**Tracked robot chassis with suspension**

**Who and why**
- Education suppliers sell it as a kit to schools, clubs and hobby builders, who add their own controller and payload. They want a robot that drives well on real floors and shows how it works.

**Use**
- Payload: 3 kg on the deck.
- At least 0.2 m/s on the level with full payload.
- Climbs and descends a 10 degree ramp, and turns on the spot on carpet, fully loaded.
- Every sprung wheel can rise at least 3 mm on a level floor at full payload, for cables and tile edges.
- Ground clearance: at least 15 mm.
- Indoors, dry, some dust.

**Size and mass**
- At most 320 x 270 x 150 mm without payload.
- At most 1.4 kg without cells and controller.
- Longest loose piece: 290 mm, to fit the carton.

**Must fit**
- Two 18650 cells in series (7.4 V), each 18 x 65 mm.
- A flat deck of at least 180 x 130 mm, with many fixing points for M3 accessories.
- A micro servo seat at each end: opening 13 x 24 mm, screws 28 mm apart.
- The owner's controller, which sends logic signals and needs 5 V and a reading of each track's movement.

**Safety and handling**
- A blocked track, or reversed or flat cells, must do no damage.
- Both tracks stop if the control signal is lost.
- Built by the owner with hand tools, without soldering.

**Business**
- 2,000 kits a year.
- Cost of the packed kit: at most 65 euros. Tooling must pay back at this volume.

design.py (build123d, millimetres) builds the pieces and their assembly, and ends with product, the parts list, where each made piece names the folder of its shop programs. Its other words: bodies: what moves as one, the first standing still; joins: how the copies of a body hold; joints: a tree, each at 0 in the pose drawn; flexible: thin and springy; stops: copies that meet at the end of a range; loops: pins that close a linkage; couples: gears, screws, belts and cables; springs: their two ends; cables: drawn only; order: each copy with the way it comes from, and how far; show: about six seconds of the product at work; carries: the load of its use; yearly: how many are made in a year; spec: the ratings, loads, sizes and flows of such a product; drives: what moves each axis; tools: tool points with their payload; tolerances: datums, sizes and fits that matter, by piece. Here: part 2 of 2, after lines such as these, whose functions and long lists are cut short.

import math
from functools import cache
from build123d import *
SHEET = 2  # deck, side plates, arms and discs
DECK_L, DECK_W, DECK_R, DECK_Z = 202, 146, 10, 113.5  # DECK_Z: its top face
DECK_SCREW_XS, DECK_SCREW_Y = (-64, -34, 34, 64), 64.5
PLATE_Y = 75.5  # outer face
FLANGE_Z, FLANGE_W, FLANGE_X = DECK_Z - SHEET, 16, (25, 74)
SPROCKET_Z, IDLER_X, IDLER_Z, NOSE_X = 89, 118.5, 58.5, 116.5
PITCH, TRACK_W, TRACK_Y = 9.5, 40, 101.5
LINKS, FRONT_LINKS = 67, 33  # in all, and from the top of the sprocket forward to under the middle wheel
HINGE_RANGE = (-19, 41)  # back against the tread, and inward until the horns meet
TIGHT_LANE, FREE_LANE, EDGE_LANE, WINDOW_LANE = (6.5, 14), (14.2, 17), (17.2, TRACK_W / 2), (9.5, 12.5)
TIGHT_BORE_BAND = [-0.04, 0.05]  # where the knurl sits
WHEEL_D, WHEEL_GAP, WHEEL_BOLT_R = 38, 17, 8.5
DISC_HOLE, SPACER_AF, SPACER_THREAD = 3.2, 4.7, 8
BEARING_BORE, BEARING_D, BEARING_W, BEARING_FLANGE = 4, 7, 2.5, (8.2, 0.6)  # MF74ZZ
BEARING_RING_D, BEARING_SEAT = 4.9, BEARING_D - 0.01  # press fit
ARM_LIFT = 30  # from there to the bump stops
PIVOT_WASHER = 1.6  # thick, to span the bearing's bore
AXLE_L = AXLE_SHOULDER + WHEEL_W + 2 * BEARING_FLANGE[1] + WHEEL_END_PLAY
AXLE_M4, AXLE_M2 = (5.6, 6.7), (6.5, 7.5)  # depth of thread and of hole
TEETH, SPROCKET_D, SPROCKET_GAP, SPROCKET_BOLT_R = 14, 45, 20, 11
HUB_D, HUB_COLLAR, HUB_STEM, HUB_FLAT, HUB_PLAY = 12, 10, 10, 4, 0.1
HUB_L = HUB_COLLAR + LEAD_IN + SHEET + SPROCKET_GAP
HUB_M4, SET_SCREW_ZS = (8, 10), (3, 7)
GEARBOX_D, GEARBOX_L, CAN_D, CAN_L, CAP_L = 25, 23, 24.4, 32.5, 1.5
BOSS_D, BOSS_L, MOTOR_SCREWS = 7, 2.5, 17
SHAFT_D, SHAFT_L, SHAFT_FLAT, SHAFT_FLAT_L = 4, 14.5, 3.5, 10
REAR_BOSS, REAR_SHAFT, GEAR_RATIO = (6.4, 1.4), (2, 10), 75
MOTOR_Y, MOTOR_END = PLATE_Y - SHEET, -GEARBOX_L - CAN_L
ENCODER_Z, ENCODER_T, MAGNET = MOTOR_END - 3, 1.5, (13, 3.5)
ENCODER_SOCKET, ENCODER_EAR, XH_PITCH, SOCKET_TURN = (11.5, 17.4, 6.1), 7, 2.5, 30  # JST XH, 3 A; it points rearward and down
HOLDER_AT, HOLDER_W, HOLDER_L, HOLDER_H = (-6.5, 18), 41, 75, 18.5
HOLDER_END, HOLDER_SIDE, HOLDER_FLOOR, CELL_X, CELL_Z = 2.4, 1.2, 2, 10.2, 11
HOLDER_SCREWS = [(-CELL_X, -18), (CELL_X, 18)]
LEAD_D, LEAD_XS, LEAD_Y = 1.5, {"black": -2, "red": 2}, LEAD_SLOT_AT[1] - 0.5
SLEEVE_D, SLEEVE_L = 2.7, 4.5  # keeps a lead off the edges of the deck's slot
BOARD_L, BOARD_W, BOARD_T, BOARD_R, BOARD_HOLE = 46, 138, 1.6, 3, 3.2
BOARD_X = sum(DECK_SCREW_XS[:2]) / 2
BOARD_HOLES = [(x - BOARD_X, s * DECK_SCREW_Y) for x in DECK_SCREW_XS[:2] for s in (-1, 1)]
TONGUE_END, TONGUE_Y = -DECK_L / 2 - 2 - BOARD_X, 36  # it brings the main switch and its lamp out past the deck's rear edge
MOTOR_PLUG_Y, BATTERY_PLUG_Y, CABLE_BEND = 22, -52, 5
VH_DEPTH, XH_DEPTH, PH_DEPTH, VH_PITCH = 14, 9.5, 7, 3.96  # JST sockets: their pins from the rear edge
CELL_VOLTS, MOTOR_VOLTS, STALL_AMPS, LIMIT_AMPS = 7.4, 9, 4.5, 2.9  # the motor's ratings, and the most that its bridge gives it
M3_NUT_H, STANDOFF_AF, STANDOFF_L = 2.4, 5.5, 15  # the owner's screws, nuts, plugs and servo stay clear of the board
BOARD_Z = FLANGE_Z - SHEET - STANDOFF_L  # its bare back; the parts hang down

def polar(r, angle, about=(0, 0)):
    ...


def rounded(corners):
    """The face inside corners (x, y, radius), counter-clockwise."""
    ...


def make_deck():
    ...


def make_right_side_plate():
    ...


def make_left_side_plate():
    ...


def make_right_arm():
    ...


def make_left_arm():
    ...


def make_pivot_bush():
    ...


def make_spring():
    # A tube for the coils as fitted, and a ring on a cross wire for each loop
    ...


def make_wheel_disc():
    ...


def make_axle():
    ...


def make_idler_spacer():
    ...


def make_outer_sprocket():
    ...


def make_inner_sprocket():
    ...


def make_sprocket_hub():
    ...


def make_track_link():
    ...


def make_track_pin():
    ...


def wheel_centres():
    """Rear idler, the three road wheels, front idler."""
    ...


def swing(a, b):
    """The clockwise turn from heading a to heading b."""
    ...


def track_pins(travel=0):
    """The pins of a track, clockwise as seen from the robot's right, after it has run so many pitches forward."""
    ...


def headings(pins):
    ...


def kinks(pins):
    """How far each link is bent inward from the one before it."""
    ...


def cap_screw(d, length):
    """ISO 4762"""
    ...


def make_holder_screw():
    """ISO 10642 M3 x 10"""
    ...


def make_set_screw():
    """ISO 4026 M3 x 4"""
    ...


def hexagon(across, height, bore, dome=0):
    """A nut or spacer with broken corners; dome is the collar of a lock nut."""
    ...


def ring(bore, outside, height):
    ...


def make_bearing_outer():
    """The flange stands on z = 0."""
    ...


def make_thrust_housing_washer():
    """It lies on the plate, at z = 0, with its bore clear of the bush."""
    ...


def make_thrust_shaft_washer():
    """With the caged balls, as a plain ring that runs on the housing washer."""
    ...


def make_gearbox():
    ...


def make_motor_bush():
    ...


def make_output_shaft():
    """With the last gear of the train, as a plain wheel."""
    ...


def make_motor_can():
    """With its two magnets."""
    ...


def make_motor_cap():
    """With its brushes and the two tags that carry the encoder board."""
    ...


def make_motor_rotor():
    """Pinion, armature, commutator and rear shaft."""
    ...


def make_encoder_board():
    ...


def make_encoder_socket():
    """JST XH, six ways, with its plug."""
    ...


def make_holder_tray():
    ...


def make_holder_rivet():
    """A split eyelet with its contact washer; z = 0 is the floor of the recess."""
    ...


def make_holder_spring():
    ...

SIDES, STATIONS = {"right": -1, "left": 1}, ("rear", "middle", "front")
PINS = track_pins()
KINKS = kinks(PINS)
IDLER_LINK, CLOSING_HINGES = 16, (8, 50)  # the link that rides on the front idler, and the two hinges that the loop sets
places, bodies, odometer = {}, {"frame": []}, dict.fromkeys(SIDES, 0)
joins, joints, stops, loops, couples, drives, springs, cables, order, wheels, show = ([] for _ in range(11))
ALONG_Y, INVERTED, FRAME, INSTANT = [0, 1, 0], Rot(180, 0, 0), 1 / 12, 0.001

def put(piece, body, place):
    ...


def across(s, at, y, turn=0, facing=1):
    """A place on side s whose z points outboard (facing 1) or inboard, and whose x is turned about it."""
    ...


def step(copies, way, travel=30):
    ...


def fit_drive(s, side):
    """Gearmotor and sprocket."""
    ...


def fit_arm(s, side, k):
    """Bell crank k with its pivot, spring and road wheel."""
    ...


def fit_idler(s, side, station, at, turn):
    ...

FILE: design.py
def fit_track(s, side):
    """Each link hangs on its neighbour, from the link on the front idler both ways round to the top of the sprocket."""
    links, pins, names = [], [], [f"{side} link {k + 1}" for k in range(LINKS)]
    for name, at, way, kink in zip(names, PINS, headings(PINS), KINKS):
        x, z = polar(1, way)
        links.append(put("Track link", name, Plane((at[0], s * TRACK_Y, at[1]), x_dir=(x, 0, z), z_dir=(-z, 0, x)).location))
        pins.append(put("Track pin", name, across(s, at, TRACK_Y + TRACK_W / 2)))
        joins.append([pins[-1], links[-1], "press"])
        x, z = polar(1, way + min(0, kink))  # a link that is bent back comes in square to the one before it
        order.append(step(links[-1:], (-z, 0, x), 12))  # the links are laid round the wheels one by one, and then all the pins go in together
    order.append(step(pins, (0, s, 0), TRACK_W + 5))
    # No pin holds a link to the frame: the loop rides on the wheels, and the sprocket's teeth pull its knuckles
    joints.append({"name": f"{side} track", "type": "hinge", "on": "frame", "moves": names[IDLER_LINK], "at": [IDLER_X, s * TRACK_Y, IDLER_Z], "axis": ALONG_Y, "range": [-60, 50], "limp": True})
    for k in [*range(IDLER_LINK + 1, LINKS), *range(IDLER_LINK, 0, -1)]:
        on, moves, sense = (names[k - 1], names[k], 1) if k > IDLER_LINK else (names[k], names[k - 1], -1)
        joints.append({"name": f"{side} hinge {k}", "type": "hinge", "on": on, "moves": moves, "at": [PINS[k][0], s * TRACK_Y, PINS[k][1]], "axis": [0, sense, 0],
                       "range": [round(end - KINKS[k], 1) for end in HINGE_RANGE], "limp": True})
    loops.append({"between": [names[-1], names[0]], "at": [PINS[0][0], s * TRACK_Y, PINS[0][1]], "axis": ALONG_Y})


def lay_cables(s):
    """A motor's six leads, from its plug under the board to its socket at the board's rear edge."""
    leads = [("black", LEAD_D), ("red", LEAD_D), ("white", 1), ("yellow", 1), ("orange", 1), ("green", 1)]
    plug, (dx, dz) = polar(CAN_D / 2 + ENCODER_EAR + 2, 180 + SOCKET_TURN, (0, SPROCKET_Z)), polar(1, 180 + SOCKET_TURN)
    for k, (colour, d) in enumerate(leads):
        offset = (k - 2.5) * XH_PITCH
        x, z = polar(s * offset, 90 + SOCKET_TURN, plug)
        start = [x, s * (MOTOR_Y + ENCODER_Z - ENCODER_SOCKET[2] / 2), z]
        cables.append({"d": d, "finish": f"{colour} pvc", "through": [["frame", start, [dx, 0, dz]], *into_socket(s * MOTOR_PLUG_Y + offset, XH_DEPTH)]})


def lay_battery_leads():
    """From the holder through their sleeves, over the motor and under the board."""
    for colour, offset in LEAD_XS.items():
        x, y, below = HOLDER_AT[0] + offset, BATTERY_PLUG_Y - math.copysign(VH_PITCH / 2, offset), DECK_Z - SLEEVE_L
        way = [([x, HOLDER_AT[1] - HOLDER_L / 2, DECK_Z + 3.5], [0, -0.8, -1]), ([x, LEAD_Y, DECK_Z], [0, 0, -1]), ([x, LEAD_Y, below], [0, 0, -1]),
               ([x - 1, LEAD_Y - 1.2 * CABLE_BEND, below - 1.2 * CABLE_BEND], [-0.3, -1, 0]), ([BOARD_X + BOARD_L / 2 + 7, y + 6, BOARD_Z], [-0.4, -0.5, -1]),
               ([BOARD_X + BOARD_L / 2 - 6, y, BOARD_Z - BOARD_T - 3 - 2 * CABLE_BEND], [-1, 0, 0])]
        cables.append({"d": LEAD_D, "finish": f"{colour} pvc", "through": [*[["frame", *point] for point in way], *into_socket(y, VH_DEPTH)]})


def into_socket(y, depth):
    edge, z = BOARD_X - BOARD_L / 2, BOARD_Z - BOARD_T - 3
    return [["frame", [edge - 3, y, z - 2 * CABLE_BEND], [-1, 0, 0]], ["frame", [edge - 3 - CABLE_BEND, y, z - CABLE_BEND], [0, 0, 1]], ["frame", [edge - 3, y, z], [1, 0, 0]], ["frame", [edge + depth - 2, y, z], [1, 0, 0]]]


def track_pose(side, phase):
    """The joints of one side, when its track has run on by a part of a pitch."""
    pins, travel = track_pins(phase), odometer[side] + phase
    pose = {f"{side} sprocket": travel * 360 / TEETH, f"{side} track": swing(headings(PINS)[IDLER_LINK], headings(pins)[IDLER_LINK])}
    pose.update({wheel: math.degrees(travel * PITCH / (WHEEL_D / 2)) for wheel in wheels if wheel.startswith(side)})
    pose.update({f"{side} hinge {k}": kink - KINKS[k] for k, kink in enumerate(kinks(pins)) if k and k not in CLOSING_HINGES})
    return {joint: round(value, 3) for joint, value in pose.items()}


def drive(pitches, right, left):
    """Each track runs forward (1) or back (-1)."""
    for _ in range(pitches):
        for third, seconds in enumerate((INSTANT, FRAME - INSTANT, FRAME, FRAME)):
            show.append({"move": {**track_pose("right", right * third / 3), **track_pose("left", left * third / 3)}, "seconds": seconds, "steady": True})
        odometer.update(right=odometer["right"] + right, left=odometer["left"] + left)


def bump(*lifted):
    show.append({"move": {f"{side} {station} arm": 0.8 * ARM_LIFT * (station in lifted) for side in SIDES for station in STATIONS}, "seconds": 3 * FRAME})


def fit_deck():
    """The deck with the cell holder on it, built aside as a group."""
    up, down, on_deck = (0, 0, 1), (0, 0, -1), Pos(*HOLDER_AT, DECK_Z)
    deck = put("Deck", "frame", Pos(0, 0, FLANGE_Z))
    holder = [put("Holder tray", "frame", on_deck)]
    holder += [put("Holder rivet", "frame", on_deck * Location((x, s * (HOLDER_L / 2 - 1), CELL_Z), (-90 * s, 0, 0))) for x in (-CELL_X, CELL_X) for s in (-1, 1)]
    holder += [put("Holder spring", "frame", on_deck * Location((s * CELL_X, s * (HOLDER_L / 2 - HOLDER_END - 0.4), CELL_Z), (90 * s, 0, 0))) for s in (-1, 1)]
    screws = [put("Holder screw", "frame", on_deck * Pos(x, y, HOLDER_FLOOR)) for x, y in HOLDER_SCREWS]
    nuts = [put("Lock nut M3", "frame", on_deck * Pos(x, y, -SHEET) * INVERTED) for x, y in HOLDER_SCREWS]
    sleeves = [put("Lead sleeve", "frame", Pos(HOLDER_AT[0] + x, LEAD_Y, DECK_Z - SLEEVE_L)) for x in LEAD_XS.values()]
    order.append({"group": "deck", "steps": [{"put": [deck]}, step(holder, up), step(screws, up), step(nuts, down), step(sleeves, down, 10)]})


def fit_frame():
    """Both side units under the deck; standoffs are the rear screws' nuts, and carry the driver board."""
    up, down = (0, 0, 1), (0, 0, -1)
    spots = [(x, s * DECK_SCREW_Y) for x in DECK_SCREW_XS for s in (-1, 1)]
    screws = [put("Screw M3x10", "frame", Pos(x, y, DECK_Z)) for x, y in spots]
    nuts = [put("Board standoff" if x < 0 else "Lock nut M3", "frame", Pos(x, y, FLANGE_Z - SHEET) * INVERTED) for x, y in spots]
    board = put("Driver board", "frame", Pos(BOARD_X, 0, BOARD_Z) * INVERTED)
    board_screws = [put("Screw M3x6", "frame", Pos(x, y, BOARD_Z - BOARD_T) * INVERTED) for x, y in spots if x < 0]
    order.extend([{"put": ["@deck"]}, *[step([f"@{side} side"], (0, s, 0), 80) for side, s in SIDES.items()], step(nuts[:4], (-1, 0, 0), 80), step(nuts[4:], (1, 0, 0), 80), step(screws, up), step([board], down, 10), step(board_screws, down, 10)])  # the front pivots bar the nuts' way from below


def board_corners():
    """Counter-clockwise, with y as on the robot."""
    x, y = BOARD_L / 2, BOARD_W / 2
    return [(*corner, BOARD_R) for corner in ((-x, -y), (x, -y), (x, y), (TONGUE_END, y), (TONGUE_END, TONGUE_Y), (-x, TONGUE_Y))]


def make_driver_board():
    with BuildPart() as board:
        with BuildSketch():
            add(rounded([(x, -y, r) for x, y, r in reversed(board_corners())]))
            with Locations(*BOARD_HOLES):
                Circle(BOARD_HOLE / 2, mode=Mode.SUBTRACT)
        extrude(amount=BOARD_T)
    return board.part


fit_deck()
for side, s in SIDES.items():
    steps = [{"put": [put(f"{side.title()} side plate", "frame", Pos(0, s * PLATE_Y, 0))]}, *fit_drive(s, side)]
    steps += [one for k in range(3) for one in fit_arm(s, side, k)]
    steps += fit_idler(s, side, "rear", wheel_centres()[0], 50) + fit_idler(s, side, "front", wheel_centres()[4], 35)
    order.append({"group": f"{side} side", "steps": steps})
fit_frame()
for side, s in SIDES.items():
    fit_track(s, side)
    lay_cables(s)
lay_battery_leads()
drive(8, 1, 1)
for lifted in (["front"], ["front", "middle"], ["middle", "rear"], ["rear"], []):
    bump(*lifted)
drive(7, 1, -1)
drive(4, -1, -1)


def copies(piece, shape):
    return [place * shape for place in places[piece]]


if __name__ == "__main__":
    assembly = Compound(children=[
        *copies("Deck", make_deck()),  # Deck
        *copies("Right side plate", make_right_side_plate()),  # Right side plate
        *copies("Left side plate", make_left_side_plate()),  # Left side plate
        *copies("Right arm", make_right_arm()),  # Right arm
        *copies("Left arm", make_left_arm()),  # Left arm
        *copies("Pivot bush", make_pivot_bush()),  # Pivot bush
        *copies("Spring", make_spring()),  # Spring
        *copies("Wheel disc", make_wheel_disc()),  # Wheel disc
        *copies("Axle", make_axle()),  # Axle
        *copies("Idler spacer", make_idler_spacer()),  # Idler spacer
        *copies("Outer sprocket", make_outer_sprocket()),  # Outer sprocket
        *copies("Inner sprocket", make_inner_sprocket()),  # Inner sprocket
        *copies("Sprocket hub", make_sprocket_hub()),  # Sprocket hub
        *copies("Track link", make_track_link()),  # Track link
        *copies("Track pin", make_track_pin()),  # Track pin
        *copies("Driver board", make_driver_board()),  # Driver board
        *copies("Gearbox", make_gearbox()),  # Gearbox
        *copies("Motor bush", make_motor_bush()),  # Motor bush
        *copies("Output shaft", make_output_shaft()),  # Output shaft
        *copies("Motor can", make_motor_can()),  # Motor can
        *copies("Motor cap", make_motor_cap()),  # Motor cap
        *copies("Motor rotor", make_motor_rotor()),  # Motor rotor
        *copies("Encoder board", make_encoder_board()),  # Encoder board
        *copies("Encoder socket", make_encoder_socket()),  # Encoder socket
        *copies("Encoder magnet", ring(REAR_SHAFT[0], *MAGNET)),  # Encoder magnet
        *copies("Holder tray", make_holder_tray()),  # Holder tray
        *copies("Holder rivet", make_holder_rivet()),  # Holder rivet
        *copies("Holder spring", make_holder_spring()),  # Holder spring
        *copies("Lead sleeve", ring(LEAD_D, SLEEVE_D, SLEEVE_L)),  # Lead sleeve
        *copies("Bearing outer ring", make_bearing_outer()),  # Bearing outer ring
        *copies("Bearing inner ring", ring(BEARING_BORE, BEARING_RING_D, BEARING_W)),  # Bearing inner ring
        *copies("Thrust housing washer", make_thrust_housing_washer()),  # Thrust housing washer
        *copies("Thrust shaft washer", make_thrust_shaft_washer()),  # Thrust shaft washer
        *copies("Board standoff", hexagon(STANDOFF_AF, STANDOFF_L, 3)),  # Board standoff
        *copies("Wheel spacer", hexagon(SPACER_AF, WHEEL_GAP, 3)),  # Wheel spacer
        *copies("Sprocket spacer", hexagon(SPACER_AF, SPROCKET_GAP, 3)),  # Sprocket spacer
        *copies("Screw M2x5", cap_screw(2, 5)),  # Screw M2x5
        *copies("Screw M3x6", cap_screw(3, 6)),  # Screw M3x6
        *copies("Screw M3x8", cap_screw(3, 8)),  # Screw M3x8
        *copies("Screw M3x10", cap_screw(3, 10)),  # Screw M3x10
        *copies("Screw M4x6", cap_screw(4, 6)),  # Screw M4x6
        *copies("Screw M4x8", cap_screw(4, 8)),  # Screw M4x8
        *copies("Screw M4x14", cap_screw(4, 14)),  # Screw M4x14
        *copies("Screw M4x22", cap_screw(4, 22)),  # Screw M4x22
        *copies("Holder screw", make_holder_screw()),  # Holder screw
        *copies("Set screw", make_set_screw()),  # Set screw
        *copies("Lock nut M3", hexagon(5.5, M3_NUT_H, 3, dome=1.6)),  # Lock nut M3
        *copies("Lock nut M4", hexagon(7, 3.2, 4, dome=1.8)),  # Lock nut M4
        *copies("Washer M2", ring(2.2, 5, 0.3)),  # Washer M2
        *copies("Thick washer M4", ring(4.3, 12, PIVOT_WASHER)),  # Thick washer M4
        *copies("Large washer M4", ring(4.3, 12, 1)),  # Large washer M4
    ])

PAYLOAD = 3  # kg on the deck
GOLD, AL_SHEET = "#d9ae38 anodised aluminium", "aluminium 5052-H32"
GEARMOTOR = "gear motor 25 mm, 9 V, 150 rpm, 0.29 N m, 75:1 gearbox, encoder"
HOLDER = "battery holder 2 x 18650, 75 x 41 x 18.5, leads, 7.4 V"
BEARING = "flanged ball bearing MF74ZZ 4 x 7 x 2.5"
THRUST = "thrust ball bearing F6-12M, 6 x 12 x 4.5, greased"


def tapped(d, pitch, start, end):
    return {"male": False, "d": d, "pitch": pitch, "from": list(start), "to": list(end)}


def spacer_entry(length, grams, across=SPACER_AF):
    thread = min(SPACER_THREAD, length / 2)
    return {"bought": f"hexagon standoff M3 x {length}, female-female, {across} across flats, brass", "material": "brass", "finish": "brass", "grams": grams,
            "threads": [tapped(3, 0.5, (0, 0, 0), (0, 0, thread)), tapped(3, 0.5, (0, 0, length), (0, 0, length - thread))]}


product = {
    "name": "Tracked robot chassis with suspension",
    "yearly": 2000,
    "pieces": {
        "Deck": {"folder": "deck", "material": AL_SHEET, "finish": GOLD},
        "Right side plate": {"folder": "right_side_plate", "material": AL_SHEET, "finish": GOLD},
        "Left side plate": {"folder": "left_side_plate", "material": AL_SHEET, "finish": GOLD},
        "Right arm": {"folder": "right_arm", "material": AL_SHEET, "finish": GOLD},
        "Left arm": {"folder": "left_arm", "material": AL_SHEET, "finish": GOLD},
        "Pivot bush": {"folder": "pivot_bush", "material": "brass C360", "finish": "brass"},
        "Spring": {"folder": "spring", "material": "spring steel", "finish": "blackened steel"},
        "Wheel disc": {"folder": "wheel_disc", "material": AL_SHEET, "finish": GOLD},
        "Axle": {"folder": "axle", "material": "stainless steel 303", "finish": "stainless steel",
                 "threads": [tapped(4, 0.7, (0, 0, 0), (0, 0, AXLE_M4[0])), tapped(2, 0.4, (0, 0, AXLE_L), (0, 0, AXLE_L - AXLE_M2[0]))]},
        "Idler spacer": {"folder": "idler_spacer", "material": "aluminium 6061-T6", "finish": "aluminium"},
        "Outer sprocket": {"folder": "outer_sprocket", "material": AL_SHEET, "finish": GOLD},
        "Inner sprocket": {"folder": "inner_sprocket", "material": AL_SHEET, "finish": GOLD},
        "Sprocket hub": {"folder": "sprocket_hub", "material": "aluminium 6061-T6", "finish": "aluminium",
                         "threads": [tapped(4, 0.7, (0, 0, HUB_L), (0, 0, HUB_L - HUB_M4[0])), *[tapped(3, 0.5, (HUB_D / 2, 0, z), (SHAFT_D / 2, 0, z)) for z in SET_SCREW_ZS]]},
        "Track link": {"folder": "track_link", "material": "acetal (POM)", "finish": "black plastic"},
        "Track pin": {"folder": "track_pin", "material": "cold-heading steel C10C", "finish": "nickel"},
        "Driver board": {"folder": "driver_board", "material": "FR4", "finish": "black plastic"},
        "Gearbox": {"bought": GEARMOTOR, "material": "steel", "finish": "zinc steel", "grams": 36,
                    "threads": [tapped(3, 0.5, (0, k * MOTOR_SCREWS / 2, 0), (0, k * MOTOR_SCREWS / 2, -5.5)) for k in (-1, 1)]},
        "Motor bush": {"bought": GEARMOTOR, "material": "sintered bronze", "finish": "bronze", "grams": 1.5},
        "Output shaft": {"bought": GEARMOTOR, "material": "steel", "finish": "steel", "grams": 5},
        "Motor can": {"bought": GEARMOTOR, "material": "steel", "finish": "zinc steel", "grams": 27},
        "Motor cap": {"bought": GEARMOTOR, "material": "PA6", "finish": "black plastic", "grams": 2},
        "Motor rotor": {"bought": GEARMOTOR, "material": "steel", "finish": "copper", "grams": 19},
        "Encoder board": {"bought": GEARMOTOR, "material": "FR4", "finish": "#14703c plastic", "grams": 1.7},
        "Encoder socket": {"bought": GEARMOTOR, "material": "PA6", "finish": "white plastic", "grams": 0.6},
        "Encoder magnet": {"bought": GEARMOTOR, "material": "ferrite", "finish": "dark grey plastic", "grams": 2},
        "Holder tray": {"bought": HOLDER, "material": "PP", "finish": "black plastic", "grams": 13},
        "Holder rivet": {"bought": HOLDER, "material": "brass", "finish": "brass", "grams": 0.3},
        "Holder spring": {"bought": HOLDER, "material": "spring steel", "finish": "nickel", "grams": 0.35, "flexible": True},
        "Lead sleeve": {"bought": "neoprene cable sleeve, 1.5 bore, 0.6 wall, cut to length", "material": "rubber CR", "finish": "black rubber", "grams": 0.03},
        "Bearing outer ring": {"bought": BEARING, "material": "bearing steel", "finish": "steel", "grams": 0.3},
        "Bearing inner ring": {"bought": BEARING, "material": "bearing steel", "finish": "steel", "grams": 0.1},
        "Thrust housing washer": {"bought": THRUST, "material": "bearing steel", "finish": "steel", "grams": 0.8},
        "Thrust shaft washer": {"bought": THRUST, "material": "bearing steel", "finish": "steel", "grams": 1.3},
        "Board standoff": spacer_entry(STANDOFF_L, 2.6, STANDOFF_AF),
        "Wheel spacer": spacer_entry(WHEEL_GAP, 1.9),
        "Sprocket spacer": spacer_entry(SPROCKET_GAP, 2.2),
        **{f"Screw {size}": {"bought": f"ISO4762 {size}", "finish": "stainless steel"} for size in ("M2x5", "M3x6", "M3x8", "M3x10", "M4x6", "M4x8", "M4x14", "M4x22")},
        "Holder screw": {"bought": "ISO10642 M3x10", "finish": "stainless steel"},
        "Set screw": {"bought": "ISO4026 M3x4"},
        **{f"Lock nut {size}": {"bought": f"ISO10511 {size}", "finish": "stainless steel"} for size in ("M3", "M4")},
        "Washer M2": {"bought": "ISO7089 M2", "finish": "stainless steel"},
        "Thick washer M4": {"bought": "heavy washer DIN 7349 M4, 12 x 1.6, zinc steel", "material": "steel", "finish": "zinc steel", "grams": 1.2},
        "Large washer M4": {"bought": "large or penny washer ISO7093 M4, 12 x 1, zinc steel", "material": "steel", "finish": "zinc steel", "grams": 0.8},
    },
    "bodies": bodies,
    "joins": joins,
    "joints": joints,
    "stops": stops,
    "couples": couples,
    "drives": drives,
    "springs": springs,
    "loops": loops,
    # Rail VM: the owner's two 18650 cells in series, 7.4 V (8.4 V full), 5.8 A at most. The holder's red and black leads go to J1
    # (JST VH, 10 A, the only plug of its kind), then through a 7 A fuse and two P channels, which block reversed cells. The main switch
    # at the deck's rear edge, or a comparator when the cells stay under 6.1 V, opens them and so cuts both drives. The cells are charged out of the robot.
    # Rail +5V: low-dropout regulator from VM, 0.15 A, for both encoders and the owner's controller on J4. A diode ahead of it keeps a controller's USB supply off VM.
    # Right and left motor: a MOSFET H-bridge each (5.3 A), with dead time, on J2 and J3 (JST XH, 3 A, as at the motor), black and red leads.
    # A shunt and comparator chop it at 2.9 A, and after a second of stall fold it back to the motor's rated 1.4 A; open inputs brake the motor.
    # Parking brake: a relay with two 5 A break contacts shorts each motor while the drives are cut, and the bridges wait until it has opened.
    # Its coil is switched together with the P channels, not fed from VM, which a rolling motor could keep alive.
    # Right and left encoder: 5 V, ground, B and A in the same plugs, white, yellow, orange and green leads; the signals go on to J4.
    "cables": cables,
    # Screws that end in tapped metal (spacers, axles, hubs, motors) go in with medium thread locker, which no join names
    "order": order,
    "show": show,
    "tools": [{"on": "Deck-1", "at": [0, 0, DECK_Z], "payload_kg": PAYLOAD}],  # over the middle of the tracks' footprint
    "carries": [{"on": ["Deck-1"], "newtons": 10 * PAYLOAD}],
    "tolerances": {"Track link": {"features": [{"at": [0, s * sum(EDGE_LANE) / 2, 0], "size": TIGHT_BORE_BAND} for s in SIDES.values()]}},
    "spec": {"grams": 1150, "volts": CELL_VOLTS, "size": [283, 244, 132]},
}
